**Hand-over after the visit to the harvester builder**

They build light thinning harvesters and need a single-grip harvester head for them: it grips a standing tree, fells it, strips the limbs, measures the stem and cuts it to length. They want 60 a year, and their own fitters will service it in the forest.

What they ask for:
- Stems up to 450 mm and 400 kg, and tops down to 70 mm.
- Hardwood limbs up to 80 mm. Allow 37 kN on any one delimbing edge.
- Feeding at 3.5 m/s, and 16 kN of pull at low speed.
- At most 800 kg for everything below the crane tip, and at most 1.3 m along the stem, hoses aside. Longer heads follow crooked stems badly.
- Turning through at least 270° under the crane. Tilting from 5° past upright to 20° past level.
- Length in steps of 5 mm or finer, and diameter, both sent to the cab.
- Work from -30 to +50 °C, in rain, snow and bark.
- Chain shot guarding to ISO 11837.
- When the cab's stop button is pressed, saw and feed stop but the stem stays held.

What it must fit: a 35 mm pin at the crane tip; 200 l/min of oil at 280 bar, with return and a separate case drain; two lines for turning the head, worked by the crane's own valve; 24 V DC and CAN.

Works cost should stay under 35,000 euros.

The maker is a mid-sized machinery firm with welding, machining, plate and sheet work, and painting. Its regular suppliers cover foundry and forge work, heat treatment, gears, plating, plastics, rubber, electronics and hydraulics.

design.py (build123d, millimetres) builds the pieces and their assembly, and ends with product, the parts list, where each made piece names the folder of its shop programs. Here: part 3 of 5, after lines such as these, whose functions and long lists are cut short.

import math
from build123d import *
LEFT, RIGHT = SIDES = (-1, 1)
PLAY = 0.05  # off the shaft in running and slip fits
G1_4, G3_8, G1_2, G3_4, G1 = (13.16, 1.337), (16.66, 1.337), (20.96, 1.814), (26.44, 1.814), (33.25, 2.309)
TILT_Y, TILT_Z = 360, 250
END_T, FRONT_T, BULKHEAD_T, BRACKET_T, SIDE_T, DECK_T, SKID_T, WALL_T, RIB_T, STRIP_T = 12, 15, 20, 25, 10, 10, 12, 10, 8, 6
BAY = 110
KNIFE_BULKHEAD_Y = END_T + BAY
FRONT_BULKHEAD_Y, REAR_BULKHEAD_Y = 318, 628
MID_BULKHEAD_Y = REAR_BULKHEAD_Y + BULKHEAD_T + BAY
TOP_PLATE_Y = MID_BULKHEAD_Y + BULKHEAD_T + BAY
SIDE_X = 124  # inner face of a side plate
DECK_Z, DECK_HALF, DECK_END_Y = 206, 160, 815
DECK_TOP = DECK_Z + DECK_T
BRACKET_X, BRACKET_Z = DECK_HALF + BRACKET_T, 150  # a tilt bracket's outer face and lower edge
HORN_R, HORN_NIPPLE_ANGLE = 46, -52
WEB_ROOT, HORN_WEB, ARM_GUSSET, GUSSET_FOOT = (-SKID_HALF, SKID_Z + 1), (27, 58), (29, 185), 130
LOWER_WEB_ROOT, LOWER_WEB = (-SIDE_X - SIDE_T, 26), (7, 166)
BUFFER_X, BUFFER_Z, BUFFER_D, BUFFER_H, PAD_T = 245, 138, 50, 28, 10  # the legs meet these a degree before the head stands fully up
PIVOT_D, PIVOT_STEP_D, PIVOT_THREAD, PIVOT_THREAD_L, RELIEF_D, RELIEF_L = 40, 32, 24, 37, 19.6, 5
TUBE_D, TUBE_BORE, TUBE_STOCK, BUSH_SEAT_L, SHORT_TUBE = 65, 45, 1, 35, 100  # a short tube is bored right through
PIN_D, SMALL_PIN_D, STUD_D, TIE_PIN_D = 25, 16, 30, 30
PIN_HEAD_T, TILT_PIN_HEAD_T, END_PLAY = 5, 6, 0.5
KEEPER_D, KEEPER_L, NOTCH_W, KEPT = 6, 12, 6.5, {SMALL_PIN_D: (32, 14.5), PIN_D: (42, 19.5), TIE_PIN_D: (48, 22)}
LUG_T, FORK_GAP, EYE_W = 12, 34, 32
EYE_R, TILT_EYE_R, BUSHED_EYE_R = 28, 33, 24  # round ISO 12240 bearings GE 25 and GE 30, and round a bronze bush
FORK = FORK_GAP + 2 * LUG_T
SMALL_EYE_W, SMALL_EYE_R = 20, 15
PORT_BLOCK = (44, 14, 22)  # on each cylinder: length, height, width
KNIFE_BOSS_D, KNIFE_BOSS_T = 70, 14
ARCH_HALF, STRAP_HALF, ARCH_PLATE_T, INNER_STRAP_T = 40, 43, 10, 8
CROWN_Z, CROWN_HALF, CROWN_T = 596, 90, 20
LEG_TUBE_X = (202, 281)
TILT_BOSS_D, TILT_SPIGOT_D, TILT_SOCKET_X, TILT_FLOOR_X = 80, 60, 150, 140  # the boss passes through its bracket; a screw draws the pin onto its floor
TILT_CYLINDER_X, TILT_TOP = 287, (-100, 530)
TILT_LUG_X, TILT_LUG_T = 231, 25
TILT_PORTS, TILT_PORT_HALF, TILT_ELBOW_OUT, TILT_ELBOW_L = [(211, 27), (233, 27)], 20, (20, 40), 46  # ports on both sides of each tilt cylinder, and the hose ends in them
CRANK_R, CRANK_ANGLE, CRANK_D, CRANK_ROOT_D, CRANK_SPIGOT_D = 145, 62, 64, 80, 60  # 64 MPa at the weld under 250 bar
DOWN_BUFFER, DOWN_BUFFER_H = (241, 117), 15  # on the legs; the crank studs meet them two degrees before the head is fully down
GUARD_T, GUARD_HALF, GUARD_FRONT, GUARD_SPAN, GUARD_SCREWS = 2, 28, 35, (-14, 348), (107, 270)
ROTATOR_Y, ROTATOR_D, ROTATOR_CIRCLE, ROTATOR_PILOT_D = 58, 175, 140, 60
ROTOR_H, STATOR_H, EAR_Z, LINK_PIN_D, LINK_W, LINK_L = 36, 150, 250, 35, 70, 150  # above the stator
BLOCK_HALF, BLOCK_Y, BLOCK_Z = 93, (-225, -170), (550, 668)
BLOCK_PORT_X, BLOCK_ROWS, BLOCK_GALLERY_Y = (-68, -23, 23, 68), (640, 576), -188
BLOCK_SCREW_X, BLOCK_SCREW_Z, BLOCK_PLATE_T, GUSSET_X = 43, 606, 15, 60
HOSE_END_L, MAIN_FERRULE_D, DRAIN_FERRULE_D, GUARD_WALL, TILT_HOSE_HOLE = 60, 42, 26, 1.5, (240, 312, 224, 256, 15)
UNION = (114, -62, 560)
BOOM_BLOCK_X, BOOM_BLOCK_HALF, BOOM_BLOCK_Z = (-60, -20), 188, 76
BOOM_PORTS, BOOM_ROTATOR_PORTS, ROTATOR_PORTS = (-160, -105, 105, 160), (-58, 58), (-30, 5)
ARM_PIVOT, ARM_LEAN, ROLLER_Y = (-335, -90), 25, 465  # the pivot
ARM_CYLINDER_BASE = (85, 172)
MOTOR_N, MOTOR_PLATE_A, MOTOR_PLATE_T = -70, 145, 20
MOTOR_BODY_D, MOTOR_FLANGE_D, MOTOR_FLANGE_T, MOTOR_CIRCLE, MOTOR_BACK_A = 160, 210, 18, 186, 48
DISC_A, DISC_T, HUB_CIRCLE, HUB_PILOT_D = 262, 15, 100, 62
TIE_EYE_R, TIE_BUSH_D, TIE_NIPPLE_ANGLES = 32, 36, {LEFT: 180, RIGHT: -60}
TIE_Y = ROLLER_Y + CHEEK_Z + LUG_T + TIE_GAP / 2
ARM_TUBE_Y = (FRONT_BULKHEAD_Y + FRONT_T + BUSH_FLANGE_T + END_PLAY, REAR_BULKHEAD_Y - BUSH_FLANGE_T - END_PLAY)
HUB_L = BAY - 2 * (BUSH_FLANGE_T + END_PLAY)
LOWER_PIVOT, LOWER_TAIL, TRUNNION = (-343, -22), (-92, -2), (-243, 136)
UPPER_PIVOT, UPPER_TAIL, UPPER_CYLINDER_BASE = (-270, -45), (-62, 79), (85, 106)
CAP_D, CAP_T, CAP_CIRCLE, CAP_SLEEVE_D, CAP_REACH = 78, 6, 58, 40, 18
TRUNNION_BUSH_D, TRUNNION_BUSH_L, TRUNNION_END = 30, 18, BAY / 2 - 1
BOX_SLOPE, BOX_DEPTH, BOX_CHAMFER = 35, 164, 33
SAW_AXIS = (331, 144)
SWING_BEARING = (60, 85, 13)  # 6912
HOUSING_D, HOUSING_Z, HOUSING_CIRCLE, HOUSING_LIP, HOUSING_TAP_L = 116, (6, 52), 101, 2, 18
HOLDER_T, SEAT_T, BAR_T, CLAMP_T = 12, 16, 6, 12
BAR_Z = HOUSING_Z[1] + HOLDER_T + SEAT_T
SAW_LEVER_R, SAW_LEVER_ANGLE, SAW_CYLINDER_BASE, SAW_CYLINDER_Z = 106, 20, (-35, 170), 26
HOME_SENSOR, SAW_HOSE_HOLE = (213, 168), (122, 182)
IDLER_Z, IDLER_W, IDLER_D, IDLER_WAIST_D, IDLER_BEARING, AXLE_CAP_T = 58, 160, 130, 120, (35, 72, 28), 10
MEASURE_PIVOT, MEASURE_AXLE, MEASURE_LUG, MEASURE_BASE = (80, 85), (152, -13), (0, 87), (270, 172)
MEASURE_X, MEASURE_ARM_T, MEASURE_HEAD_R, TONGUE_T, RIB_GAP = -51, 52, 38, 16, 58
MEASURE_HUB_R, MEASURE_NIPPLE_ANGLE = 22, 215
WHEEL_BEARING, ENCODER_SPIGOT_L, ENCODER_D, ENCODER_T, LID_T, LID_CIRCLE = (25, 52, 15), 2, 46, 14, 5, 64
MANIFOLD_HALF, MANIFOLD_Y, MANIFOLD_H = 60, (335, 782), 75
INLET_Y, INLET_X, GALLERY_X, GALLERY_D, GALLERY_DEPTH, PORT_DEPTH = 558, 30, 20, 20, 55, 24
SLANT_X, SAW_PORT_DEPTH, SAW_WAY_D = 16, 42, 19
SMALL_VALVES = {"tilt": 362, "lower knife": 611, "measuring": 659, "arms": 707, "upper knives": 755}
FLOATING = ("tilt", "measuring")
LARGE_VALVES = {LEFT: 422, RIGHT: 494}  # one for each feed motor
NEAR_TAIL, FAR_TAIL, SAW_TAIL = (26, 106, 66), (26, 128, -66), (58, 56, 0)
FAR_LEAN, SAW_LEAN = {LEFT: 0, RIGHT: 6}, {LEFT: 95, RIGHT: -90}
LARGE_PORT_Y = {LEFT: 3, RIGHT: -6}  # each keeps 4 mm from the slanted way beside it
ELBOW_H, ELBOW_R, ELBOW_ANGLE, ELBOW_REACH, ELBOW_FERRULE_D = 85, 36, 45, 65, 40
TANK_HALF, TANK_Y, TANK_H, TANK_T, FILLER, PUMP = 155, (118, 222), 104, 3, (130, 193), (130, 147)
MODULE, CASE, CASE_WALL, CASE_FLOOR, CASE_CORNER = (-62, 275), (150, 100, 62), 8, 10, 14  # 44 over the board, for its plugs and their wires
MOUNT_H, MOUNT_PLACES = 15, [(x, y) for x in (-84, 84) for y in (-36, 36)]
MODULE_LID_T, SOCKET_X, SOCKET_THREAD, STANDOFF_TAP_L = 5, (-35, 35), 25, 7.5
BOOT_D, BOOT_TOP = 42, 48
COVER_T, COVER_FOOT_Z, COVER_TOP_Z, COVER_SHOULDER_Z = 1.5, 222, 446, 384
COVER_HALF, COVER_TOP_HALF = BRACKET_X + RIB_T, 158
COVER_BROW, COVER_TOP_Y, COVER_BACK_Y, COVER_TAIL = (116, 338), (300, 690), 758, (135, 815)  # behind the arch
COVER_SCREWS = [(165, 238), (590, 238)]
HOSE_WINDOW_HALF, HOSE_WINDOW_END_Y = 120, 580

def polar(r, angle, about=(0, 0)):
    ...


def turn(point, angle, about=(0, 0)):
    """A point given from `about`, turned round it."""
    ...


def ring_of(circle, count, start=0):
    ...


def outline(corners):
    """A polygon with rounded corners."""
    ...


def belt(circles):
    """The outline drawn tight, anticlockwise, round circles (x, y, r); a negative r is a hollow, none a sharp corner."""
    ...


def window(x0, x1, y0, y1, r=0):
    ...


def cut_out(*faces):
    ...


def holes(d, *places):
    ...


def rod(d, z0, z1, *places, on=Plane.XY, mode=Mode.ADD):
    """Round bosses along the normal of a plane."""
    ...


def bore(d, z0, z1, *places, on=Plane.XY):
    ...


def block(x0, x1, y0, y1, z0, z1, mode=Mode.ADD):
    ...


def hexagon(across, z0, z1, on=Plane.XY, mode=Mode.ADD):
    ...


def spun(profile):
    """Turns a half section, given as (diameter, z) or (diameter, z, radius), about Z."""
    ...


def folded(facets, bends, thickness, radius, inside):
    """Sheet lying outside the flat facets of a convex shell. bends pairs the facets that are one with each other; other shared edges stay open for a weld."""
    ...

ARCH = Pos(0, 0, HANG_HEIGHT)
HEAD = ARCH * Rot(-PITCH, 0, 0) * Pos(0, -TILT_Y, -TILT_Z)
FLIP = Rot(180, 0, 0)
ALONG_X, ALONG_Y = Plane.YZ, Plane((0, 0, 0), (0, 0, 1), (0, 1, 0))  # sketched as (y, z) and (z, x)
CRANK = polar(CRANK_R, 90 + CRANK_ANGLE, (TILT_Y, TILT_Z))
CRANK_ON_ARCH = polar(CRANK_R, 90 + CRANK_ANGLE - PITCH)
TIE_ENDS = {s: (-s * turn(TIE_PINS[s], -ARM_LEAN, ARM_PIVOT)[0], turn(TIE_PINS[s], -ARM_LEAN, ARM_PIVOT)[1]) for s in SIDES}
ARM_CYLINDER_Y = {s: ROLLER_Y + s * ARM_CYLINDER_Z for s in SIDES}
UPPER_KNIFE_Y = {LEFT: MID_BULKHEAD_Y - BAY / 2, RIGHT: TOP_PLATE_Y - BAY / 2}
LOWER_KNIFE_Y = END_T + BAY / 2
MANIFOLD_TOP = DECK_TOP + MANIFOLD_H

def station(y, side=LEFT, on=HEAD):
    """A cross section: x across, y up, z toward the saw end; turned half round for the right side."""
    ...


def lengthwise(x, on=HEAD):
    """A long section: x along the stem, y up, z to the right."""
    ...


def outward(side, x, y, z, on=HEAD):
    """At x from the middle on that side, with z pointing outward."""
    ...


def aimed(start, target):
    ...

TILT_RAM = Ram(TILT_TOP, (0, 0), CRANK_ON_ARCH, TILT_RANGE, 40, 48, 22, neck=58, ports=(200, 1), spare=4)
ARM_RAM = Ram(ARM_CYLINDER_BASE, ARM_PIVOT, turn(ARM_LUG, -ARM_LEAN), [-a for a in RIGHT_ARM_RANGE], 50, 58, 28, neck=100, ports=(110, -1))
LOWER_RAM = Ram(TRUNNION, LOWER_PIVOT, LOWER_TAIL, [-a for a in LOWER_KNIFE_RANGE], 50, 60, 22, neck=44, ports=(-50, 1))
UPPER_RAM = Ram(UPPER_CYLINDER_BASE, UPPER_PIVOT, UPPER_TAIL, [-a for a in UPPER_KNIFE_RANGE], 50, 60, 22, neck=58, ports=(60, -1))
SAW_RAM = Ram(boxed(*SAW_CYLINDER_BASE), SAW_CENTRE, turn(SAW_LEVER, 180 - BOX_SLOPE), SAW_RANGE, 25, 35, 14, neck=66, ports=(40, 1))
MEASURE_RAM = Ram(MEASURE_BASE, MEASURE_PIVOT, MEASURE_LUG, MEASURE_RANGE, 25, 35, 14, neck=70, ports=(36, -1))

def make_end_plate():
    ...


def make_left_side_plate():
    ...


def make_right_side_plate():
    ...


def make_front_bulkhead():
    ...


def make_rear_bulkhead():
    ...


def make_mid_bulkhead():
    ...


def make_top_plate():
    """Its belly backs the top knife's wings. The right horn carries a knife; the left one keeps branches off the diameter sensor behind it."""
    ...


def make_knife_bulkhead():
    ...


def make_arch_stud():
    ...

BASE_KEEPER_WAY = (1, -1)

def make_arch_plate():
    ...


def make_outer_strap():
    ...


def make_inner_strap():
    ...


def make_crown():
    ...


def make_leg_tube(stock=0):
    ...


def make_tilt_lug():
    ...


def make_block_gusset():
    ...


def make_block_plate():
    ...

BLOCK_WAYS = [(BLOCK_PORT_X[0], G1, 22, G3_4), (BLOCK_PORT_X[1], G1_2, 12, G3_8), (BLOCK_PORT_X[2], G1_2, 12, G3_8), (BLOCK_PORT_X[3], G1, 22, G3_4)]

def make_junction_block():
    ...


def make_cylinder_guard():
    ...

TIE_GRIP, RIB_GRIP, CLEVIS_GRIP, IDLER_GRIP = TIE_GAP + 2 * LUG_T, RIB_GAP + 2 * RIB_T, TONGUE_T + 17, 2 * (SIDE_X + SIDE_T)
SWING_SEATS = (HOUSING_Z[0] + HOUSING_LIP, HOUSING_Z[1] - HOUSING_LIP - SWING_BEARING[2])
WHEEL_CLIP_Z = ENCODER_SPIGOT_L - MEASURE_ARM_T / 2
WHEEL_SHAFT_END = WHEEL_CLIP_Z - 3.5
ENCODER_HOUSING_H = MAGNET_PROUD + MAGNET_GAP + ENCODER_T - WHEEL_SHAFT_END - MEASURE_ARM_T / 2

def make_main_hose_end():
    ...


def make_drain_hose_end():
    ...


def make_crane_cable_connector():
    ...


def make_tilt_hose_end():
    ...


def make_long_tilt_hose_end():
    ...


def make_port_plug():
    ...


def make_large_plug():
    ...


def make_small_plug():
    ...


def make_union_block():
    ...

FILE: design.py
def make_loom_plug():
    """The leads are potted in its boot."""
    with BuildPart() as plug:
        spun([(0, 18), (26, 18), (26, 6), (36, 6), (36, 22), (32, 24), (32, 28), (BOOT_D, 36), (BOOT_D, BOOT_TOP), (0, BOOT_TOP)])
        block(0, 14.5, -1.5, 1.5, 5, 18, mode=Mode.SUBTRACT)
    return plug.part


def rubber_mount(d, height, thread, stud_l, tapped=0):
    with BuildPart() as mount:
        rod(d, 0, height)
        rod(thread, -stud_l, 0)
        if tapped:
            bore(thread, height, height - tapped)
    return mount.part


def make_module_mount():
    return rubber_mount(16, MOUNT_H, 6, DECK_T - 1, 8)


def make_tilt_buffer():
    return rubber_mount(BUFFER_D, BUFFER_H, 10, PAD_T - 0.5)


def make_down_buffer():
    return rubber_mount(BUFFER_D, DOWN_BUFFER_H, 10, ARCH_PLATE_T - 0.5)


def make_valve_cover():
    (brow_y, brow_z), (front_y, rear_y), (tail_x, tail_y) = COVER_BROW, COVER_TOP_Y, COVER_TAIL
    knee_y = brow_y + (front_y - brow_y) * (COVER_SHOULDER_Z - brow_z) / (COVER_TOP_Z - brow_z)
    tail_z = COVER_TOP_Z + (COVER_SHOULDER_Z - COVER_TOP_Z) * (tail_y - rear_y) / (COVER_BACK_Y - rear_y)
    corner = lambda s: dict(top_front=(s * COVER_TOP_HALF, front_y, COVER_TOP_Z), top_rear=(s * COVER_TOP_HALF, rear_y, COVER_TOP_Z), knee=(s * COVER_HALF, knee_y, COVER_SHOULDER_Z),
                            back=(s * COVER_HALF, COVER_BACK_Y, COVER_SHOULDER_Z), brow=(s * COVER_HALF, brow_y, brow_z), nose=(s * COVER_HALF, brow_y, COVER_FOOT_Z),
                            heel=(s * COVER_HALF, COVER_BACK_Y, COVER_FOOT_Z), tail=(s * tail_x, tail_y, tail_z), toe=(s * tail_x, tail_y, COVER_FOOT_Z))
    across = lambda *names: [corner(LEFT)[n] for n in names] + [corner(RIGHT)[n] for n in reversed(names)]
    facets = [across("top_front", "top_rear"), across("top_front", "knee", "brow"), across("top_rear", "back", "tail"), across("tail", "toe")]
    for s in SIDES:
        facets += [[corner(s)[n] for n in names] for names in (("top_front", "knee", "back", "top_rear"), ("knee", "brow", "nose", "heel", "back"), ("back", "heel", "toe", "tail"))]
    with BuildPart() as cover:
        add(folded(facets, [(0, 1), (0, 2), (2, 3), (0, 4), (4, 5), (5, 6), (0, 7), (7, 8), (8, 9)], COVER_T, 3, (0, 450, 300)))
        extrude(Pos(0, 0, brow_z - 10) * window(-HOSE_WINDOW_HALF, HOSE_WINDOW_HALF, 0, HOSE_WINDOW_END_Y, 25), 150, dir=(0, 0, 1), mode=Mode.SUBTRACT)
        brow = Plane((0, brow_y, brow_z), (1, 0, 0), (0, brow_z - COVER_TOP_Z, front_y - brow_y))
        extrude(brow * window(0, FILLER[0] + 28, -30, FILLER[1] - brow_y + 42, 20), 5, both=True, mode=Mode.SUBTRACT)  # over the oil pump and the filler cap
        with BuildSketch(ALONG_X):  # room for the tilt's bosses
            room = CRANK_ROOT_D / 2 + 4
            add(outline([(CRANK[0] - room, 200), (TILT_Y + room, 200), (TILT_Y + room, TILT_Z + 38, 20), (CRANK[0] + 25, CRANK[1] + room, 20), (CRANK[0] - room, CRANK[1] + room, 30)]))
            with Locations(*COVER_SCREWS):
                Circle(4.5)
        extrude(amount=COVER_HALF + 5, both=True, mode=Mode.SUBTRACT)
    return cover.part


# ---------------------------------------------------------------- bought cylinders and motors
def barrel(ram, pin, eye_r, eye_w):
    """Along x from its pin."""
    (start, side), (length, height, width) = ram.ports, PORT_BLOCK
    with BuildPart() as part:
        rod(ram.tube, min(eye_r + 8, ram.room[0] - 10), ram.front, on=ALONG_X)
        if pin:
            extrude(belt([(0, 0, eye_r), (eye_r + 10, -ram.tube * 0.3), (eye_r + 10, ram.tube * 0.3)]), min(eye_w, ram.tube * 0.7) / 2, both=True)
            rod(2 * eye_r, -eye_w / 2, eye_w / 2)
            bore(pin, -eye_w, eye_w)
        block(start, start + length, *sorted((0, side * (ram.tube / 2 + height))), -width / 2, width / 2)
        bore(ram.piston, *ram.room, on=ALONG_X)
        bore(ram.rod + 0.1, ram.room[1], ram.front, on=ALONG_X)
    return part.part


def piston_rod(ram, pin, eye_r, eye_w):
    """Its eye is the origin."""
    with BuildPart() as part:
        rod(ram.rod, -ram.reach, 0, on=ALONG_X)
        rod(ram.piston - 0.1, -ram.reach - ram.piston_l / 2, -ram.reach + ram.piston_l / 2, on=ALONG_X)
        rod(2 * eye_r, -eye_w / 2, eye_w / 2)
        bore(pin, -eye_w, eye_w)
    return part.part


def make_tilt_barrel():
    with BuildPart() as part:
        add(barrel(TILT_RAM, STUD_D, TILT_EYE_R, EYE_W))
        for s in SIDES:
            rod(20, s * PORT_BLOCK[2] / 2, s * TILT_PORT_HALF, *TILT_PORTS)
            bore(G1_4[0], s * (TILT_PORT_HALF - 10), s * TILT_PORT_HALF, *TILT_PORTS)
        rod(10, -TILT_EYE_R + 2, -TILT_EYE_R - 10, on=ALONG_X)  # grease nipple
        rod(16, -TILT_RAM.piston / 2 - 1, -GUARD_FRONT, *[(0, x) for x in GUARD_SCREWS], on=ALONG_Y)
        bore(8, -GUARD_FRONT, 11.5 - GUARD_FRONT, *[(0, x) for x in GUARD_SCREWS], on=ALONG_Y)
    return part.part


def make_tilt_rod():
    return piston_rod(TILT_RAM, STUD_D, TILT_EYE_R, EYE_W)


def make_arm_barrel():
    return barrel(ARM_RAM, PIN_D, EYE_R, EYE_W)


def make_arm_rod():
    return piston_rod(ARM_RAM, PIN_D, EYE_R, EYE_W)


def make_lower_knife_barrel():
    shoulder = BAY / 2 - CAP_REACH - END_PLAY
    with BuildPart() as part:
        add(barrel(LOWER_RAM, 0, 0, 0))
        for s in SIDES:  # trunnions
            rod(40, s * (LOWER_RAM.piston / 2 + 1), s * shoulder)
            rod(PIN_D - PLAY, s * shoulder, s * TRUNNION_END)
            bore(8, s * TRUNNION_END, s * (TRUNNION_END - 8))  # M8 x 1 for a grease nipple, which is reached through the cap
    return part.part


def make_lower_knife_rod():
    return piston_rod(LOWER_RAM, PIN_D, BUSHED_EYE_R, EYE_W)


def make_upper_knife_barrel():
    return barrel(UPPER_RAM, PIN_D, EYE_R, EYE_W)


def make_upper_knife_rod():
    return piston_rod(UPPER_RAM, PIN_D, EYE_R, EYE_W)


def make_saw_barrel():
    return barrel(SAW_RAM, SMALL_PIN_D, SMALL_EYE_R, SMALL_EYE_W)


def make_saw_rod():
    return piston_rod(SAW_RAM, SMALL_PIN_D, SMALL_EYE_R, SMALL_EYE_W)


def make_measuring_barrel():
    return barrel(MEASURE_RAM, SMALL_PIN_D, SMALL_EYE_R, RIB_GAP - 1)


def make_measuring_rod():
    with BuildPart() as part:
        add(piston_rod(MEASURE_RAM, SMALL_PIN_D, SMALL_EYE_R, CLEVIS_GRIP))
        block(-40, 0, -12, 12, -CLEVIS_GRIP / 2, CLEVIS_GRIP / 2)
        block(-30, 20, -20, 20, -TONGUE_T / 2 - END_PLAY, TONGUE_T / 2 + END_PLAY, mode=Mode.SUBTRACT)
        bore(SMALL_PIN_D, -CLEVIS_GRIP, CLEVIS_GRIP)
    return part.part


MOTOR_FACE_A = MOTOR_PLATE_A + MOTOR_PLATE_T


def make_feed_motor():
    back, nose = MOTOR_BACK_A - MOTOR_FACE_A, DISC_A - MOTOR_FACE_A - 22
    with BuildPart() as case:
        spun([(0, back), (MOTOR_BODY_D - 30, back), (MOTOR_BODY_D, back + 15), (MOTOR_BODY_D, 0), (MOTOR_FLANGE_D, 0), (MOTOR_FLANGE_D, MOTOR_FLANGE_T), (150, MOTOR_FLANGE_T), (130, nose), (70.1, nose), (70.1, -40), (0, -40)])
        rod(27, back, -MOTOR_FACE_A, *[(s * FEED_SPREAD, FEED_LOOP[0][1] - MOTOR_N) for s in SIDES])  # hose ends
        bore(13.5, 0, MOTOR_FLANGE_T, *ring_of(MOTOR_CIRCLE, 8, 22.5))
    return case.part


def make_feed_motor_hub():
    face = DISC_A - MOTOR_FACE_A
    with BuildPart() as hub:
        spun([(0, -40), (70, -40), (70, face - 20), (130, face - 20), (130, face), (HUB_PILOT_D - 0.1, face), (HUB_PILOT_D - 0.1, face + 10), (0, face + 10)])
        bore(16, face, face - 20, *ring_of(HUB_CIRCLE, 5))
    return hub.part


def make_rotator_rotor():
    with BuildPart() as rotor:
        spun([(0, -8), (ROTATOR_PILOT_D - 0.2, -8), (ROTATOR_PILOT_D - 0.2, 0), (ROTATOR_D, 0), (ROTATOR_D, ROTOR_H - 2), (ROTATOR_D - 4, ROTOR_H), (100, ROTOR_H), (100, ROTOR_H + 30), (130, ROTOR_H + 30), (130, ROTOR_H + 60), (0, ROTOR_H + 60)])
        bore(16, 0, 30, *ring_of(ROTATOR_CIRCLE, 6))
    return rotor.part


def make_rotator_stator():
    low, top = ROTOR_H + 2, ROTOR_H + STATOR_H
    with BuildPart() as stator:
        spun([(100.1, low), (ROTATOR_D + 2, low), (ROTATOR_D + 6, low + 2), (ROTATOR_D + 6, low + 6), (ROTATOR_D, low + 9), (ROTATOR_D, top - 50), (ROTATOR_D + 14, top - 44), (ROTATOR_D + 14, top - 14), (ROTATOR_D - 20, top),
              (0, top), (0, ROTOR_H + 60.05), (130.1, ROTOR_H + 60.05), (130.1, ROTOR_H + 29.95), (100.1, ROTOR_H + 29.95)])
        block(60, 104, -45, 20, top - 70, top - 20)  # ports
        for x in (-LINK_W / 2 - 28, LINK_W / 2 + 3):
            extrude(ALONG_X.offset(x) * belt([(0, EAR_Z, 42), (-58, top - 5), (58, top - 5)]), 25, dir=(1, 0, 0))
        bore(LINK_PIN_D, -100, 100, (0, EAR_Z), on=ALONG_X)
    return stator.part


BOOM_WAYS = [*[(y, way[1]) for y, way in zip(BOOM_PORTS, BLOCK_WAYS)], *[(y, G3_8) for y in BOOM_ROTATOR_PORTS]]


def make_crane_link():
    with BuildPart() as link:
        rod(80, -LINK_W / 2, LINK_W / 2, on=ALONG_X)
        rod(80, -LINK_W / 2, LINK_W / 2, (LINK_L, 0), on=ALONG_Y)
        block(-26, 26, -26, 26, 0, LINK_L)
        block(*BOOM_BLOCK_X, -BOOM_BLOCK_HALF, BOOM_BLOCK_HALF, BOOM_BLOCK_Z - 28, BOOM_BLOCK_Z + 28)  # hose bulkhead
        for y, port in BOOM_WAYS:
            bore(port[0], *BOOM_BLOCK_X, (y, BOOM_BLOCK_Z), on=ALONG_X)
        bore(LINK_PIN_D, -LINK_W, LINK_W, on=ALONG_X)
        bore(LINK_PIN_D, -LINK_W, LINK_W, (LINK_L, 0), on=ALONG_Y)
    return link.part


LINK_GRIP = LINK_W + 56


def make_link_bolt():
    with BuildPart() as bolt:
        hexagon(50, 0, 14)
        rod(LINK_PIN_D - 0.1, 2 - LINK_GRIP, 0)
        rod(PIVOT_THREAD, -LINK_GRIP - 36, 0)
    return bolt.part


# ---------------------------------------------------------------- standard parts
def plain_ring(inside, outside, width):
    with BuildPart() as ring:
        with BuildSketch():
            Circle(outside / 2)
            holes(inside, (0, 0))
        extrude(amount=width)
    return ring.part


def bearing_rings(inside, outside, width):
    race = inside + 0.32 * (outside - inside)
    return plain_ring(inside, race, width), plain_ring(race + 0.1, outside, width)


def circlip(groove_d, outside, thickness):
    """DIN 471."""
    with BuildPart() as clip:
        with BuildSketch():
            Circle(outside / 2)
            holes(groove_d, (0, 0))
            cut_out(window(0, outside, -1.5, 1.5))
        extrude(amount=thickness)
    return clip.part


def hex_screw(d, length):
    """ISO 4017."""
    across, head = {6: (10, 4), 8: (13, 5.3), 10: (16, 6.4), 12: (18, 7.5), 16: (24, 10)}[d]
    with BuildPart() as screw:
        hexagon(across, 0, head)
        rod(d, -length, 0)
    return screw.part


def cap_screw(d, length):
    """ISO 4762."""
    head, key = {3: (5.5, 2.5), 4: (7, 3), 5: (8.5, 4), 6: (10, 5), 8: (13, 6), 10: (16, 8), 12: (18, 10)}[d]
    with BuildPart() as screw:
        spun([(0, -length), (d, -length), (d, 0), (head, 0), (head, 0.9 * d), (head - 0.2 * d, d), (0, d)])
        extrude(Pos(0, 0, d) * outline(ring_of(key / math.cos(math.pi / 6), 6)), 0.55 * d, dir=(0, 0, -1), mode=Mode.SUBTRACT)
    return screw.part


def sunk_screw(d, length):
    """ISO 10642."""
    with BuildPart() as screw:
        spun([(0, -length), (d, -length), (d, -0.62 * d), (2.24 * d, 0), (0, 0)])
        extrude(outline(ring_of({8: 5, 12: 8}[d] / math.cos(math.pi / 6), 6)), 0.44 * d, dir=(0, 0, -1), mode=Mode.SUBTRACT)
    return screw.part


def lock_nut(d):
    """ISO 7040."""
    across, height, top = 1.5 * d, 21.5, 28.7
    with BuildPart() as nut:
        hexagon(across, 0, height)
        spun([(0, height), (0.94 * across, height), (0.8 * across, top), (0, top)])
        bore(d, 0, top)
    return nut.part


def grease_nipple(d):
    """DIN 71412 A."""
    with BuildPart() as nipple:
        rod(d, -5.5, 0)
        hexagon(d + 1, 0, 3)
        spun([(0, 3), (5, 3), (5, 6), (6.5, 7.5), (4.5, 10), (0, 10)])
    return nipple.part


def peg(d, length):
    with BuildPart() as part:
        rod(d, 0, length)
    return part.part


def sensor(d, length):
    """Threaded barrel with its plug; the sensing face is z = 0."""
    with BuildPart() as part:
        rod(d, 0, length)
        rod(d - 3, length, length + 18)
    return part.part


def sensor_nut(d, across):
    with BuildPart() as nut:
        hexagon(across, 0, 4)
        bore(d, 0, 4)
    return nut.part


def hose_run(points, straight=()):
    """The smooth run through the points; its first side (0) or its last (-1) may be kept straight."""
    points = [Vector(p) for p in points]
    ends = [points[:2]] * (0 in straight), [points[-2:]] * (-1 in straight)
    curved = points[len(ends[0]):len(points) - len(ends[1])]
    bend = Edge.make_spline(curved, tangents=[points[1] - points[0], points[-1] - points[-2]])
    return Wire([*[Edge.make_line(*side) for side in ends[0]], bend, *[Edge.make_line(*side) for side in ends[1]]])


def spiral_guard(path, d, pitch, gap=4, first_d=None, wall=GUARD_WALL):
    """A plastic strip wound round the hoses of a run; its first turns close on what it grips, to first_d."""
    steps, length = 12, path.length
    count, width = int((length - pitch + gap) / pitch * steps), pitch - gap
    across, rails = path.tangent_at(0).cross(Vector(0.3, 0.5, 0.8)), [[], [], [], []]
    for k in range(count + 1):
        for lead, (outer, inner) in ((0, (0, 3)), (width, (1, 2))):
            run = k * pitch / steps + lead
            centre, way = path.position_at(run / length), path.tangent_at(run / length)
            radius = (d + ((first_d or d) - d) * min(max(3.5 - run / pitch, 0), 1)) / 2
            across = (across - way * across.dot(way)).normalized()
            out = across * math.cos(k * math.tau / steps) + way.cross(across) * math.sin(k * math.tau / steps)
            rails[outer].append(centre + out * radius)
            rails[inner].append(centre + out * (radius - wall))
    spirals, faces, stops = [Edge.make_spline(rail, parameters=list(range(count + 1))) for rail in rails], [], [*range(0, count - 2, steps), count]
    for start, end in zip(stops, stops[1:]):  # turn by turn
        edges = [spiral.trim(rail[start], rail[end]) for spiral, rail in zip(spirals, rails)]
        faces += [Face.make_surface_from_curves(a, b) for a, b in zip(edges, edges[1:] + edges[:1])]
    faces += [Face.make_surface_from_curves(Edge.make_line(rails[0][k], rails[1][k]), Edge.make_line(rails[3][k], rails[2][k])) for k in (0, -1)]
    with BuildPart() as guard:
        add(Solid(Shell(faces)))
    return guard.part


# ---------------------------------------------------------------- hose runs, in arch coordinates unless said otherwise
def inside(points, straight, across, offset):
    """Points and directions beside the middle of a guard; offset, one for all points or a list, is along `across`, then square to that and to the guard."""
    path, stops = hose_run(points, straight), []
    for p, (along, square) in zip(points, offset if isinstance(offset, list) else [offset] * len(points)):
        way = path.tangent_at(Vector(p))
        side = (Vector(across) - way * way.dot(Vector(across))).normalized()
        stops.append((Vector(p) + side * along + way.cross(side) * square, way))
    return stops


def twisted(start, end, shares):
    """Offsets of a line that winds round the middle of its guard from one (radius, angle) to another."""
    return [polar(*(a + (b - a) * share for a, b in zip(start, end))) for share in shares]


HOSE_END_Y, FERRULE_GRIP = BLOCK_Y[0] - HOSE_END_L, 44
BUNDLE_D, BUNDLE_MOUTH_D, FEED_GUARD_D = 94, 99, 58
LINE_D = {"pressure": 36, "cable": 16, "drain": 20, "return": 36}
LINE_GUARD_D = {name: (MAIN_FERRULE_D if d > 20 else DRAIN_FERRULE_D) + 2 * GUARD_WALL for name, d in LINE_D.items()}
IN_BUNDLE = {"pressure": (-23, 11), "cable": (-15, -30), "drain": (15, -30), "return": (23, 11)}
# The common guard toward the crane, and each line from the junction block into its mouth
CRANE_BUNDLE = [(-446, -494, 348), (-510, -472, 378), (-574, -440, 428), (-635, -400, 505), (-671, -360, 602), (-686, -330, 705), (-689, -310, 800)]
CRANE_LINES = {
    "pressure": [(-76, -400, 626), (-87, -495, 584), (-119, -570, 521), (-165, -604, 466), (-223, -603, 412), (-297, -580, 362), (-374, -548, 329)],
    "cable": [(-30, -390, 620), (-46, -478, 572), (-84, -535, 510), (-140, -556, 460), (-211, -553, 422), (-289, -536, 388), (-364, -527, 367)],
    "drain": [(17, -385, 620), (-4, -450, 575), (-49, -487, 526), (-112, -509, 481), (-173, -514, 447), (-249, -506, 410), (-342, -493, 379)],
    "return": [(62, -400, 625), (36, -492, 578), (-22, -540, 510), (-76, -548, 452), (-140, -546, 408), (-209, -540, 370), (-285, -522, 338), (-364, -497, 319)],
}
STRAP_LOOP = [(-48, 9, 22.5), (36, -23, 15.5), (12.5, 36, 22.5)]  # round the pressure, drain and return guards
HOSE_STRAP = Plane((-269, -540, 382), z_dir=(-0.86, 0.2, -0.47), x_dir=(0.2, 0.86, 0))
DROP_MOUTH = (BLOCK_PORT_X[3] + MAIN_FERRULE_D / 2, BLOCK_PORT_X[2] - DRAIN_FERRULE_D / 2)  # across two ferrules
DROP_PITCH = {LEFT: 48, RIGHT: 40}
DROPS = {LEFT: [(-53, -330, 568), (-68, -404, 527), (-68, -448, 461), (-70, -450, 402), (-74, -435, 362), (-76, -422, 342)],
         RIGHT: [(56, -335, 561), (64, -403, 531), (64, -461, 460), (66, -467, 370), (67, -415, 293), (68, -378, 270)]}
DROPS = {s: [*[(s * sum(DROP_MOUTH) / 2, HOSE_END_Y + y, BLOCK_ROWS[1]) for y in (FERRULE_GRIP, 0)], *path] for s, path in DROPS.items()}
# From the junction block to the inlet elbows the four lines hang in one free loop, 1040 long or more, with nothing clamped between.
ELBOW_IN_GUARD = (BUNDLE_D / 2 - GUARD_WALL - ELBOW_FERRULE_D / 2, 42)
RISE_ASIDE, RISE_OVER = polar(*ELBOW_IN_GUARD)
RISE_END = [turn((grip - ELBOW_REACH, RISE_OVER), -ELBOW_ANGLE, (INLET_Y, MANIFOLD_TOP + ELBOW_H)) for grip in (0, FERRULE_GRIP)]
RISES = {LEFT: [(-70, -79, 392), (-63, -3, 382), (-60, 186, 448), (-56, 273, 483), (-51, 401, 486)], RIGHT: [(68, -59, 372), (68, 60, 376), (64, 174, 441), (57, 289, 488), (51, 414, 487)]}
RISES = {s: [*path, *[(s * (INLET_X + RISE_ASIDE), *end) for end in RISE_END]] for s, path in RISES.items()}
LEFT_RISE_MOUTH = (-75, -162, 430)  # the left wrap runs on over the saw box to meet the one from the junction block
FEED_SPREAD = 14
FEED_LOOP = [(FERRULE_GRIP, -102), (0, -102), (-60, -98), (-112, -72), (-150, -22), (-168, 30)]  # arm coordinates
FEED_EXIT = [(-160, 153), (-270, 153), (-330, 149), (-385, 134)]  # head coordinates
FEED_BEND = [(-432, 102), (-461, 60), (-472, 20)]  # where the wrap bends as the arm swings
FEED_CLAMP_Z = 196
LEAD_D, LEAD_CLAMP_LEG, SENSOR_CLAMP, ENCODER_CLAMP, HOME_CLAMP = 5, 10, (-205, 55), (138, 120), (125, 90)  # the sensors' leads are clamped before their plugs

LOOM_X, LOOM_Y, LOOM_PITCH, LOOM_RISE = 124, 338, 6, 26  # the coils' leads lie one over another on each side
LEG_HOSES = [[(60, 22), (224, -65, 425)], [(38, 5), (228, -86, 446)]]

# Loose hoses and leads: how far each runs straight out of its two ends, and the corners between in head coordinates
ROUTES = {
    "supply": [(32, 35), (-109, 578, 326), (-156, 513, 304), (-152, 408, 375), (-122, 330, 420)],
    "drain": [(49, 51), (134, 601, 317), (185, 528, 281), (173, 374, 318), (89, 296, 302), (63, 257, 227), (64, 247, 150), (142, 258, 92), (231, 296, 11)],
    "left tilt": [(21, 13), (-149, 324, 280), (-153, 263, 244), (-207, 243, 226), (-330, 250, 117), (-406, 250, 185), (-309, 246, 320)],
    "right tilt": [(21, 58), (144, 326, 277), (146, 275, 251), (208, 245, 224), (237, 294, 139), (346, 296, 153), (344, 272, 309)],
    "left arm 1": [(46, 75), (-17, 616, 175), (26, 551, 189)],
    "left arm 2": [(65, 115), (99, 493, 159)],
    "right arm 1": [(27, 36), (-54, 641, 164)],
    "right arm 2": [(21, 32), (71, 661, 190)],
    "left knife 1": [(47, 23), (-32, 773, 152)],
    "left knife 2": [(21, 32), (87, 765, 200), (67, 796, 137), (19, 778, 110)],
    "right knife 1": [(64, 20), (-40, 770, 142)],
    "right knife 2": [(12, 21), (73, 775, 196), (44, 768, 149)],
    "lower knife 1": [(34, 18), (-155, 550, 249), (-104, 480, 219), (-100, 492, 115), (-82, 368, 57), (-125, 236, 100), (-190, 170, 99)],
    "lower knife 2": [(45, 28), (160, 478, 232), (63, 446, 224), (1, 361, 43), (-147, 258, 154), (-153, 157, 80)],
    "measuring 1": [(44, 64), (-145, 565, 225), (-101, 525, 224), (-64, 518, 191), (-26, 452, 189), (-7, 369, 185), (33, 301, 189)],
    "measuring 2": [(73, 49), (117, 417, 281), (38, 249, 189)],
    "saw motor 1": [(73, 68), (-132, 356, 323), (-69, 307, 365), (40, 304, 339), (75, 291, 212), (106, 197, 125)],
    "saw motor 2": [(36, 55), (90, 243, 226), (174, 214, 42)],
    "saw 1": [(39, 33), (236, 243, 26), (217, 126, 88), (201, 1, 92)],
    "saw 2": [(37, 30), (274, 242, 39), (205, 121, 68), (194, 10, 76)],
    "tensioner": [(92, 21), (270, 299, 11), (247, 158, 49), (208, -6, 79), (289, -44, 61)],
    "pump": [(33, 27), (217, 230, 37), (186, 204, 102), (153, 218, 133), (114, 227, 191), (77, 273, 249), (105, 229, 348)],
    "chain oil": [(70, 32), (218, 63, 347), (267, 129, 166), (232, 93, 75), (194, -30, 113), (264, -59, 76)],
    "encoder 1": [(22, 30), (-24, 247, 371), (95, 239, 165), (-96, 249, 216)],
    "encoder 2": [(19, 13), (-137, 198, 72)],
    "bar home 1": [(19, 16), (-45, 249, 374), (54, 253, 246), (81, 233, 201), (136, 169, 154)],
    "bar home 2": [(15, 18), (192, 102, 39)],
    "left diameter 1": [(18, 30), (-162, 305, 382), (-180, 420, 370), (-182, 597, 345), (-179, 679, 239), (-189, 719, 191)],
    "left diameter 2": [(16, 18), (-236, 858, -27)],
    "right diameter 1": [(43, 28), (-50, 262, 402), (51, 269, 412), (142, 344, 386), (167, 451, 364), (178, 590, 322), (181, 687, 229), (185, 718, 183)],
    "right diameter 2": [(18, 18), (249, 679, -17)],
    "saw coil": [(45, 34), (145, 213, 316), (62, 266, 196), (144, 179, 146), (194, 210, 56)],
}


def draped(corners):
    """Points and directions of the smooth run that touches each side of a polygon at its middle."""
    ends = [corners[0], *[(a + b) / 2 for a, b in zip(corners[1:-2], corners[2:-1])], corners[-1]]
    stops = [(corners[0], corners[1] - corners[0])]
    for start, corner, end in zip(ends, corners[1:], ends[1:]):
        stops += [((start + corner * 2 + end) / 4, end - start), (end, end - corner)]
    return stops


def crane_line(name):
    x, mouth = BLOCK_PORT_X[list(CRANE_LINES).index(name)], inside(CRANE_BUNDLE, [0], (0, 1, 0), IN_BUNDLE[name])[:2]
    return [*[(x, HOSE_END_Y + y, BLOCK_ROWS[0]) for y in (FERRULE_GRIP, 0)], *CRANE_LINES[name], *[point for point, _ in mouth]]


def make_crane_guard():
    return spiral_guard(hose_run(CRANE_BUNDLE, [0]), BUNDLE_D, 52, 6, BUNDLE_MOUTH_D)


def line_guard(name):
    return spiral_guard(hose_run(crane_line(name), [0, -1]), LINE_GUARD_D[name], LINE_GUARD_D[name] / 2 + 6)


def make_pressure_guard():
    return line_guard("pressure")


def make_drain_guard():
    return line_guard("drain")


def make_cable_guard():
    return line_guard("cable")


def make_return_guard():
    return line_guard("return")


def drop_guard(side):
    return spiral_guard(hose_run(DROPS[side], [0]), BUNDLE_D, DROP_PITCH[side], 5, DROP_MOUTH[0] - DROP_MOUTH[1] + 2 * GUARD_WALL)


def make_left_drop_guard():
    return drop_guard(LEFT)


def make_right_drop_guard():
    return drop_guard(RIGHT)


def make_left_rise_guard():
    return spiral_guard(hose_run([LEFT_RISE_MOUTH, *RISES[LEFT][1:]], [-1]), BUNDLE_D, 44, 6)


def make_right_rise_guard():
    return spiral_guard(hose_run(RISES[RIGHT], [-1]), BUNDLE_D, 44, 6)


def make_feed_loop_guard():
    return spiral_guard(hose_run(FEED_LOOP, [0]), FEED_GUARD_D, 30)


def make_feed_exit_guard():
    return spiral_guard(hose_run(FEED_EXIT + FEED_BEND, [0]), FEED_GUARD_D, 30, 2)


def hose_clamp(d, leg):
    """It stands on its foot; the hose runs along y."""
    ring = Plane((0, 0, leg + d / 2 + 2), (1, 0, 0), (0, 1, 0))
    with BuildPart() as clamp:
        block(-15, 15, -3, 3, 0, leg)
        rod(d + 8, -10, 10, on=ring)
        extrude(ring * window(-5, 5, -d / 2 - 18, 0), 10, both=True)  # ears
        rod(13, -10, 10, on=Plane(ring.from_local_coords((0, -d / 2 - 11)), z_dir=(1, 0, 0)))  # their screw
        bore(d, -20, 20, on=ring)
    return clamp.part


def make_feed_hose_clamp():
    return hose_clamp(FEED_GUARD_D, FEED_CLAMP_Z - FEED_EXIT[0][1] - FEED_GUARD_D / 2 - 2)


def make_lead_clamp():
    return hose_clamp(LEAD_D, LEAD_CLAMP_LEG)


def make_hose_strap():
    with BuildPart() as strap:
        extrude(belt([(x, y, r + 2) for x, y, r in STRAP_LOOP]) - belt(STRAP_LOOP), 8, both=True)
    return strap.part


if __name__ == "__main__":
    up = lambda z: Pos(0, 0, z)
    both_ends = lambda place, half: [place * up(half), place * FLIP * up(half)]
    at = lambda place, *point: [round(v, 6) for v in (place * Pos(*(point or (0, 0, 0)))).position]
    way = lambda place, *direction: [round(v, 9) for v in ((place * Pos(*direction)).position - place.position).normalized()]

    box = station(0) * Rot(0, 0, -BOX_SLOPE)
    saw = box * Pos(*SAW_AXIS) * Rot(0, 0, 180)
    rotator = ARCH * Pos(0, ROTATOR_Y, CROWN_Z + CROWN_T)
    link = rotator * up(EAR_Z)
    arm = {s: station(ROLLER_Y, s) * Pos(*ARM_PIVOT) * Rot(0, 0, -ARM_LEAN) for s in SIDES}
    motor = {s: arm[s] * Pos(0, MOTOR_N) * Rot(0, 90, 0) for s in SIDES}  # z is the arm's a
    tube_y = sum(ARM_TUBE_Y) / 2
    arm_tube = {s: arm[s] * up(s * (tube_y - ROLLER_Y)) * Rot(0, 0, 100) for s in SIDES}
    leg_tube = {s: outward(s, sum(LEG_TUBE_X) / 2, 0, 0, ARCH) * Rot(0, 0, 90 + 90 * s) for s in SIDES}  # their nipples face the saw end
    lower = station(LOWER_KNIFE_Y) * Pos(*LOWER_PIVOT)
    upper = {s: station(UPPER_KNIFE_Y[s], s) * Pos(*UPPER_PIVOT) for s in SIDES}
    sensor_cap = {s: upper[s] * up(-BAY / 2 - BULKHEAD_T) * Rot(0, 180, 0) for s in SIDES}
    trunnion_caps = [station(0) * Pos(*TRUNNION), station(KNIFE_BULKHEAD_Y + END_T) * Pos(*TRUNNION) * Rot(0, 180, 0)]
    idler = lengthwise(0) * Pos(ROLLER_Y, IDLER_Z)
    measure = lengthwise(MEASURE_X) * Pos(*MEASURE_PIVOT)
    wheel = measure * Pos(*MEASURE_AXLE)
    encoder_housing = wheel * Rot(0, 180, 0) * up(MEASURE_ARM_T / 2)
    lid = encoder_housing * up(ENCODER_HOUSING_H)
    magnet_holders = [*sensor_cap.values(), wheel * up(WHEEL_SHAFT_END) * FLIP]
    manifold = HEAD * up(MANIFOLD_TOP)
    module = HEAD * Pos(*MODULE, DECK_TOP + MOUNT_H)
    module_lid = module * up(CASE[2])
    necks = [HEAD * Pos(*place, DECK_TOP + TANK_H) for place in (FILLER, PUMP)]
    block_face = station(BLOCK_Y[0], on=ARCH)
    boom_ends = [*[outward(LEFT, -BOOM_BLOCK_X[0], y, BOOM_BLOCK_Z, link) for y in BOOM_PORTS], *[outward(RIGHT, BOOM_BLOCK_X[1], y, BOOM_BLOCK_Z, link) for y in BOOM_ROTATOR_PORTS]]
    unions = {s: station(-ARCH_HALF, on=ARCH) * Pos(s * UNION[0], UNION[2]) for s in SIDES}
    port = lambda s, y: outward(s, MANIFOLD_HALF, y, MANIFOLD_TOP - PORT_DEPTH)
    # Each feed valve has a port on each side: one toward its own motor, and one whose hose crosses under the deck
    feed_y = lambda valve_side, s: LARGE_VALVES[valve_side] + LARGE_PORT_Y[s]
    near_elbows = {s: port(s, feed_y(s, s)) * Rot(0, 0, math.degrees(math.asin(s * (ROLLER_Y - feed_y(s, s)) / NEAR_TAIL[1]))) for s in SIDES}
    far_elbows = {s: port(s, feed_y(-s, s)) * Rot(0, 0, FAR_LEAN[s]) for s in SIDES}
    saw_elbows = {s: outward(s, MANIFOLD_HALF, INLET_Y, MANIFOLD_TOP - SAW_PORT_DEPTH) * Rot(0, 0, SAW_LEAN[s]) for s in SIDES}
    small_valves = sorted(SMALL_VALVES, key=lambda name: name not in FLOATING)

    # Cylinders: name, the plane that it swings in, its sizes, the body of its base, the body that it drives
    rams = [*[(f"{side} tilt", lengthwise(s * TILT_CYLINDER_X, ARCH), TILT_RAM, "arch", "frame") for s, side in zip(SIDES, ("left", "right"))],
            *[(f"{side} arm", station(ARM_CYLINDER_Y[s], s), ARM_RAM, "frame", f"{side} arm") for s, side in zip(SIDES, ("left", "right"))],
            ("lower knife", station(LOWER_KNIFE_Y), LOWER_RAM, "frame", "lower knife"),
            *[(f"{side} knife", station(UPPER_KNIFE_Y[s], s), UPPER_RAM, "frame", f"{side} knife") for s, side in zip(SIDES, ("left", "right"))],
            ("saw", station(-SAW_CYLINDER_Z), SAW_RAM, "frame", "saw"),
            ("measuring", lengthwise(MEASURE_X), MEASURE_RAM, "frame", "measuring arm")]
    barrel_at = {name: plane * ram.barrel_place for name, plane, ram, _, _ in rams}
    rod_at = {name: plane * ram.rod_place for name, plane, ram, _, _ in rams}
    pair = lambda places, name: [places[f"{side} {name}"] for side in ("left", "right")]

    # Each tilt cylinder's ports are joined to the other's on the inner side; one outer port is fed, and one is plugged
    tilt_port = lambda s, k, face: pair(barrel_at, "tilt")[s == RIGHT] * Pos(*TILT_PORTS[k]) * Rot(90 - 90 * face, 0, 0) * up(TILT_PORT_HALF)
    inner_elbows = {(s, k): tilt_port(s, k, -s) for k in (0, 1) for s in SIDES}
    outer_elbows = {s: tilt_port(s, int(s == LEFT), s) * Rot(0, 0, 180) for s in SIDES}

    # Pins that a washer and a screw close, each at the middle of its grip, the head toward z and its notch toward x
    clocked = lambda pin, target: pin * aimed((0, 0), tuple((pin.inverse() * target).position)[:2])
    base_marks = lambda y, base: [station(y[s], s) * Pos(*base) * Pos(*BASE_KEEPER_WAY) for s in SIDES]
    cylinder_pins = [*[p * FLIP for p in pair(rod_at, "arm")], *[p * FLIP for p in pair(barrel_at, "arm")], rod_at["lower knife"] * FLIP, *pair(rod_at, "knife"),
                     barrel_at["left knife"], barrel_at["right knife"] * FLIP]
    cylinder_pins = list(map(clocked, cylinder_pins, [*arm.values(), *base_marks(ARM_CYLINDER_Y, ARM_CYLINDER_BASE), lower, *upper.values(), *base_marks(UPPER_KNIFE_Y, UPPER_CYLINDER_BASE)]))
    tie_pins = [clocked(station(TIE_Y) * Pos(*TIE_ENDS[s]) * FLIP, arm[s]) for s in SIDES]
    tie_eyes = [station(TIE_Y) * Pos(*TIE_ENDS[s]) * Rot(0, 0, TIE_NIPPLE_ANGLES[s]) for s in SIDES]
    measuring_pins = [lengthwise(MEASURE_X) * aimed(pin, (pin[0], DECK_Z)) for pin in (MEASURE_PIVOT, MEASURE_BASE)]
    keepers = [p * Pos(KEPT[d][1], 0, grip / 2 + PIN_HEAD_T - KEEPER_L) for pins, d, grip in ((cylinder_pins, PIN_D, FORK), (tie_pins, TIE_PIN_D, TIE_GRIP), (measuring_pins, SMALL_PIN_D, RIB_GRIP)) for p in pins]
    closed = lambda pins, grip: [p * FLIP * up(grip / 2 + END_PLAY) for p in pins]
    pin_ends = [*closed(cylinder_pins, FORK), saw * up(BAR_Z + BAR_T + 3)]
    tie_ends = closed(tie_pins, TIE_GRIP)
    tilt_ends = [outward(s, TILT_FLOOR_X, TILT_Y, TILT_Z) * FLIP for s in SIDES]
    small_ends = [*closed(measuring_pins, RIB_GRIP), *closed([rod_at["measuring"]], CLEVIS_GRIP),
                  barrel_at["saw"] * up(SMALL_EYE_W / 2 + END_PLAY), rod_at["saw"] * FLIP * up(SMALL_EYE_W / 2 + END_PLAY)]
    stud_ends = [outward(s, TILT_CYLINDER_X + EYE_W / 2 + END_PLAY, *place, ARCH) for place in (TILT_TOP, CRANK_ON_ARCH) for s in SIDES]
    axle_end = idler * FLIP * up(IDLER_GRIP / 2)
    nut_seats = [station(-KNIFE_BOSS_T) * Pos(*LOWER_PIVOT), *[station(FRONT_BULKHEAD_Y) * Pos(-s * ARM_PIVOT[0], ARM_PIVOT[1]) for s in SIDES],
                 outward(LEFT, LINK_GRIP / 2, 0, 0, link)]
    sheet_screws = [*[p * Pos(x, -GUARD_FRONT - GUARD_T) * Rot(90, 0, 0) for p in pair(barrel_at, "tilt") for x in GUARD_SCREWS],
                    *[outward(s, COVER_HALF + COVER_T, *place) for s in SIDES for place in COVER_SCREWS]]
    pivot_bushes = [*both_ends(lower, HUB_L / 2), *[p for s in SIDES for p in both_ends(arm_tube[s], (ARM_TUBE_Y[1] - ARM_TUBE_Y[0]) / 2)],
                    *[p for s in SIDES for p in both_ends(leg_tube[s], (LEG_TUBE_X[1] - LEG_TUBE_X[0]) / 2)]]
    swing_seats = [saw * up(z) for z in SWING_SEATS]
    idler_seats = [idler * up(-IDLER_W / 2), idler * up(IDLER_W / 2 - IDLER_BEARING[2])]
    wheel_seats = [wheel * up(MEASURE_ARM_T / 2 - WHEEL_BEARING[2]), wheel * up(WHEEL_CLIP_Z)]
    swing_rings, idler_rings, wheel_rings = bearing_rings(*SWING_BEARING), bearing_rings(*IDLER_BEARING), bearing_rings(*WHEEL_BEARING)
    lug_places = [p * up(z) for s in SIDES for p in (station(ARM_CYLINDER_Y[s], s) * Pos(*ARM_CYLINDER_BASE), station(UPPER_KNIFE_Y[s], s) * Pos(*UPPER_CYLINDER_BASE)) for z in (FORK_GAP / 2, -FORK / 2)]
    buffer_pads = [HEAD * Pos(s * BUFFER_X, REAR_BULKHEAD_Y + BULKHEAD_T / 2, BUFFER_Z) for s in SIDES]
    inlets = [manifold * Pos(s * INLET_X, INLET_Y) for s in SIDES]
    sockets = [module_lid * Pos(x, 0, MODULE_LID_T) for x in SOCKET_X]
    sloped = lambda y, s, root, slope: station(y, s) * Pos(*root) * Rot(0, 0, 180 + slope) * Rot(90, 0, 0)
    horn_webs = [sloped(y, s, WEB_ROOT, HORN_WEB[0]) for y in UPPER_KNIFE_Y.values() for s in SIDES]
    arm_gussets = [sloped(FRONT_BULKHEAD_Y, LEFT, WEB_ROOT, ARM_GUSSET[0]), sloped(FRONT_BULKHEAD_Y, RIGHT, WEB_ROOT, ARM_GUSSET[0]) * up(FRONT_T) * FLIP]
    lower_web = sloped(LOWER_KNIFE_Y, LEFT, LOWER_WEB_ROOT, LOWER_WEB[0])
    knife_bushes = [p for s in SIDES for p in both_ends(upper[s] * Rot(0, 0, HORN_NIPPLE_ANGLE), -BAY / 2)]
    nipples = [*[p * Rot(0, 90, 0) * up(TUBE_D / 2) for p in (*arm_tube.values(), *leg_tube.values())], *[p * up(-BULKHEAD_T / 2) * Rot(0, 90, 0) * up(HORN_R) for p in knife_bushes],
               measure * Rot(0, 0, MEASURE_NIPPLE_ANGLE) * Rot(0, 90, 0) * up(MEASURE_HUB_R), *[p * Rot(0, 90, 0) * up(TIE_EYE_R) for p in tie_eyes],
               *both_ends(barrel_at["lower knife"], TRUNNION_END)]
    lead_clamps = [*[station(UPPER_KNIFE_Y[s], s) * Pos(*SENSOR_CLAMP, -BAY / 2 - BULKHEAD_T) * Rot(0, 180, 0) for s in SIDES], outward(LEFT, SIDE_X, *ENCODER_CLAMP) * Rot(0, 180, 0),
                   outward(RIGHT, SIDE_X + SIDE_T, *HOME_CLAMP)]
    home_sensor = box * Pos(*HOME_SENSOR, HOUSING_Z[1] - 2) * FLIP
    copies = lambda piece, places: [place * piece for place in places]

    assembly = Compound(children=[
        rotator * make_rotator_stator(),  # Rotator stator-1
        link * make_crane_link(),  # Crane link-1
        *copies(plain_ring(LINK_PIN_D + 0.5, 80, 3), both_ends(lengthwise(0, link), LINK_W / 2)),  # Swing damper disc
        outward(RIGHT, LINK_GRIP / 2, 0, 0, link) * make_link_bolt(),  # Link bolt-1
        rotator * make_rotator_rotor(),  # Rotator rotor-1
        *copies(hex_screw(16, 45), [rotator * Pos(*p, -CROWN_T) * FLIP for p in ring_of(ROTATOR_CIRCLE, 6)]),  # Rotator screw
        *copies(make_arch_plate(), [station(y, on=ARCH) for y in (ARCH_PLATE_T - ARCH_HALF, ARCH_HALF)]),  # Arch plate
        *copies(make_outer_strap(), [station(0, -s, ARCH) for s in SIDES]),  # Outer strap
        *copies(make_inner_strap(), [station(0, -s, ARCH) for s in SIDES]),  # Inner strap
        rotator * up(-CROWN_T) * make_crown(),  # Crown-1
        *copies(make_leg_tube(), leg_tube.values()),  # Leg tube
        *copies(make_tilt_lug(), [lengthwise(x, ARCH) for x in (-TILT_LUG_X - TILT_LUG_T, TILT_LUG_X)]),  # Tilt lug
        *copies(make_arch_stud(), [outward(s, TILT_LUG_X + TILT_LUG_T, *TILT_TOP, ARCH) for s in SIDES]),  # Arch stud
        *copies(make_block_gusset(), [lengthwise(x, ARCH) for x in (-GUSSET_X - RIB_T, GUSSET_X)]),  # Block gusset
        station(BLOCK_Y[1] + BLOCK_PLATE_T, on=ARCH) * make_block_plate(),  # Block plate-1
        *copies(make_union_block(), unions.values()),  # Tilt line union
        *copies(make_down_buffer(), [station(-ARCH_HALF, on=ARCH) * Pos(s * DOWN_BUFFER[0], DOWN_BUFFER[1]) for s in SIDES]),  # Down buffer
        ARCH * make_junction_block(),  # Junction block-1
        *copies(cap_screw(12, 70), [block_face * Pos(s * BLOCK_SCREW_X, BLOCK_SCREW_Z) for s in SIDES]),  # Junction block screw
        *copies(make_main_hose_end(), [*[block_face * Pos(x, z) for z in BLOCK_ROWS for x in BLOCK_PORT_X[::3]], *boom_ends[:4:3]]),  # Main hose end
        *copies(make_drain_hose_end(), [*[block_face * Pos(BLOCK_PORT_X[2], z) for z in BLOCK_ROWS], boom_ends[2]]),  # Drain hose end
        *copies(make_crane_cable_connector(), [*[block_face * Pos(BLOCK_PORT_X[1], z) for z in BLOCK_ROWS], boom_ends[1]]),  # Crane cable connector
        *copies(make_large_plug(), [ARCH * Pos(x, BLOCK_GALLERY_Y, BLOCK_Z[1]) for x in BLOCK_PORT_X[::3]]),  # Large plug
        *copies(make_small_plug(), [ARCH * Pos(x, BLOCK_GALLERY_Y, BLOCK_Z[1]) for x in BLOCK_PORT_X[1:3]]),  # Small plug
        ARCH * make_crane_guard(),  # Crane hose guard-1
        ARCH * make_pressure_guard(),  # Pressure hose guard-1
        ARCH * make_drain_guard(),  # Drain hose guard-1
        ARCH * make_cable_guard(),  # Cable guard-1
        ARCH * make_return_guard(),  # Return hose guard-1
        ARCH * make_left_drop_guard(),  # Left drop guard-1
        ARCH * make_right_drop_guard(),  # Right drop guard-1
        HEAD * make_left_rise_guard(),  # Left rise guard-1
        HEAD * make_right_rise_guard(),  # Right rise guard-1
        *copies(make_feed_loop_guard(), arm.values()),  # Feed loop guard
        *copies(make_feed_exit_guard(), [station(ROLLER_Y, s) for s in SIDES]),  # Feed exit guard
        ARCH * Location(HOSE_STRAP) * make_hose_strap(),  # Hose strap-1
        *copies(make_feed_hose_clamp(), [HEAD * Pos(s * (BRACKET_X - 10), ROLLER_Y, FEED_CLAMP_Z) * Rot(0, 0, 90) * FLIP for s in SIDES]),  # Feed hose clamp
        *copies(make_tilt_barrel(), pair(barrel_at, "tilt")),  # Tilt cylinder
        *copies(make_tilt_rod(), pair(rod_at, "tilt")),  # Tilt rod
        *copies(make_cylinder_guard(), pair(barrel_at, "tilt")),  # Cylinder guard
        *copies(make_tilt_hose_end(), [*[inner_elbows[s, 0] for s in SIDES], *outer_elbows.values()]),  # Tilt hose end
        *copies(make_long_tilt_hose_end(), [inner_elbows[s, 1] for s in SIDES]),  # Long tilt hose end
        *copies(make_port_plug(), [tilt_port(s, int(s == RIGHT), s) for s in SIDES]),  # Port plug
        *copies(plain_ring(13, 37, 3), stud_ends),  # Stud washer
        *copies(hex_screw(12, 25), [p * up(3) for p in stud_ends]),  # Stud screw
        station(END_T) * make_end_plate(),  # End plate-1
        lengthwise(-SIDE_X - SIDE_T) * make_left_side_plate(),  # Left side plate-1
        lengthwise(SIDE_X) * make_right_side_plate(),  # Right side plate-1
        station(KNIFE_BULKHEAD_Y + END_T) * make_knife_bulkhead(),  # Knife bulkhead-1
        station(FRONT_BULKHEAD_Y + FRONT_T) * make_front_bulkhead(),  # Front bulkhead-1
        station(REAR_BULKHEAD_Y + BULKHEAD_T) * make_rear_bulkhead(),  # Rear bulkhead-1
        station(MID_BULKHEAD_Y + BULKHEAD_T) * make_mid_bulkhead(),  # Mid bulkhead-1
        station(TOP_PLATE_Y + BULKHEAD_T) * make_top_plate(),  # Top plate-1
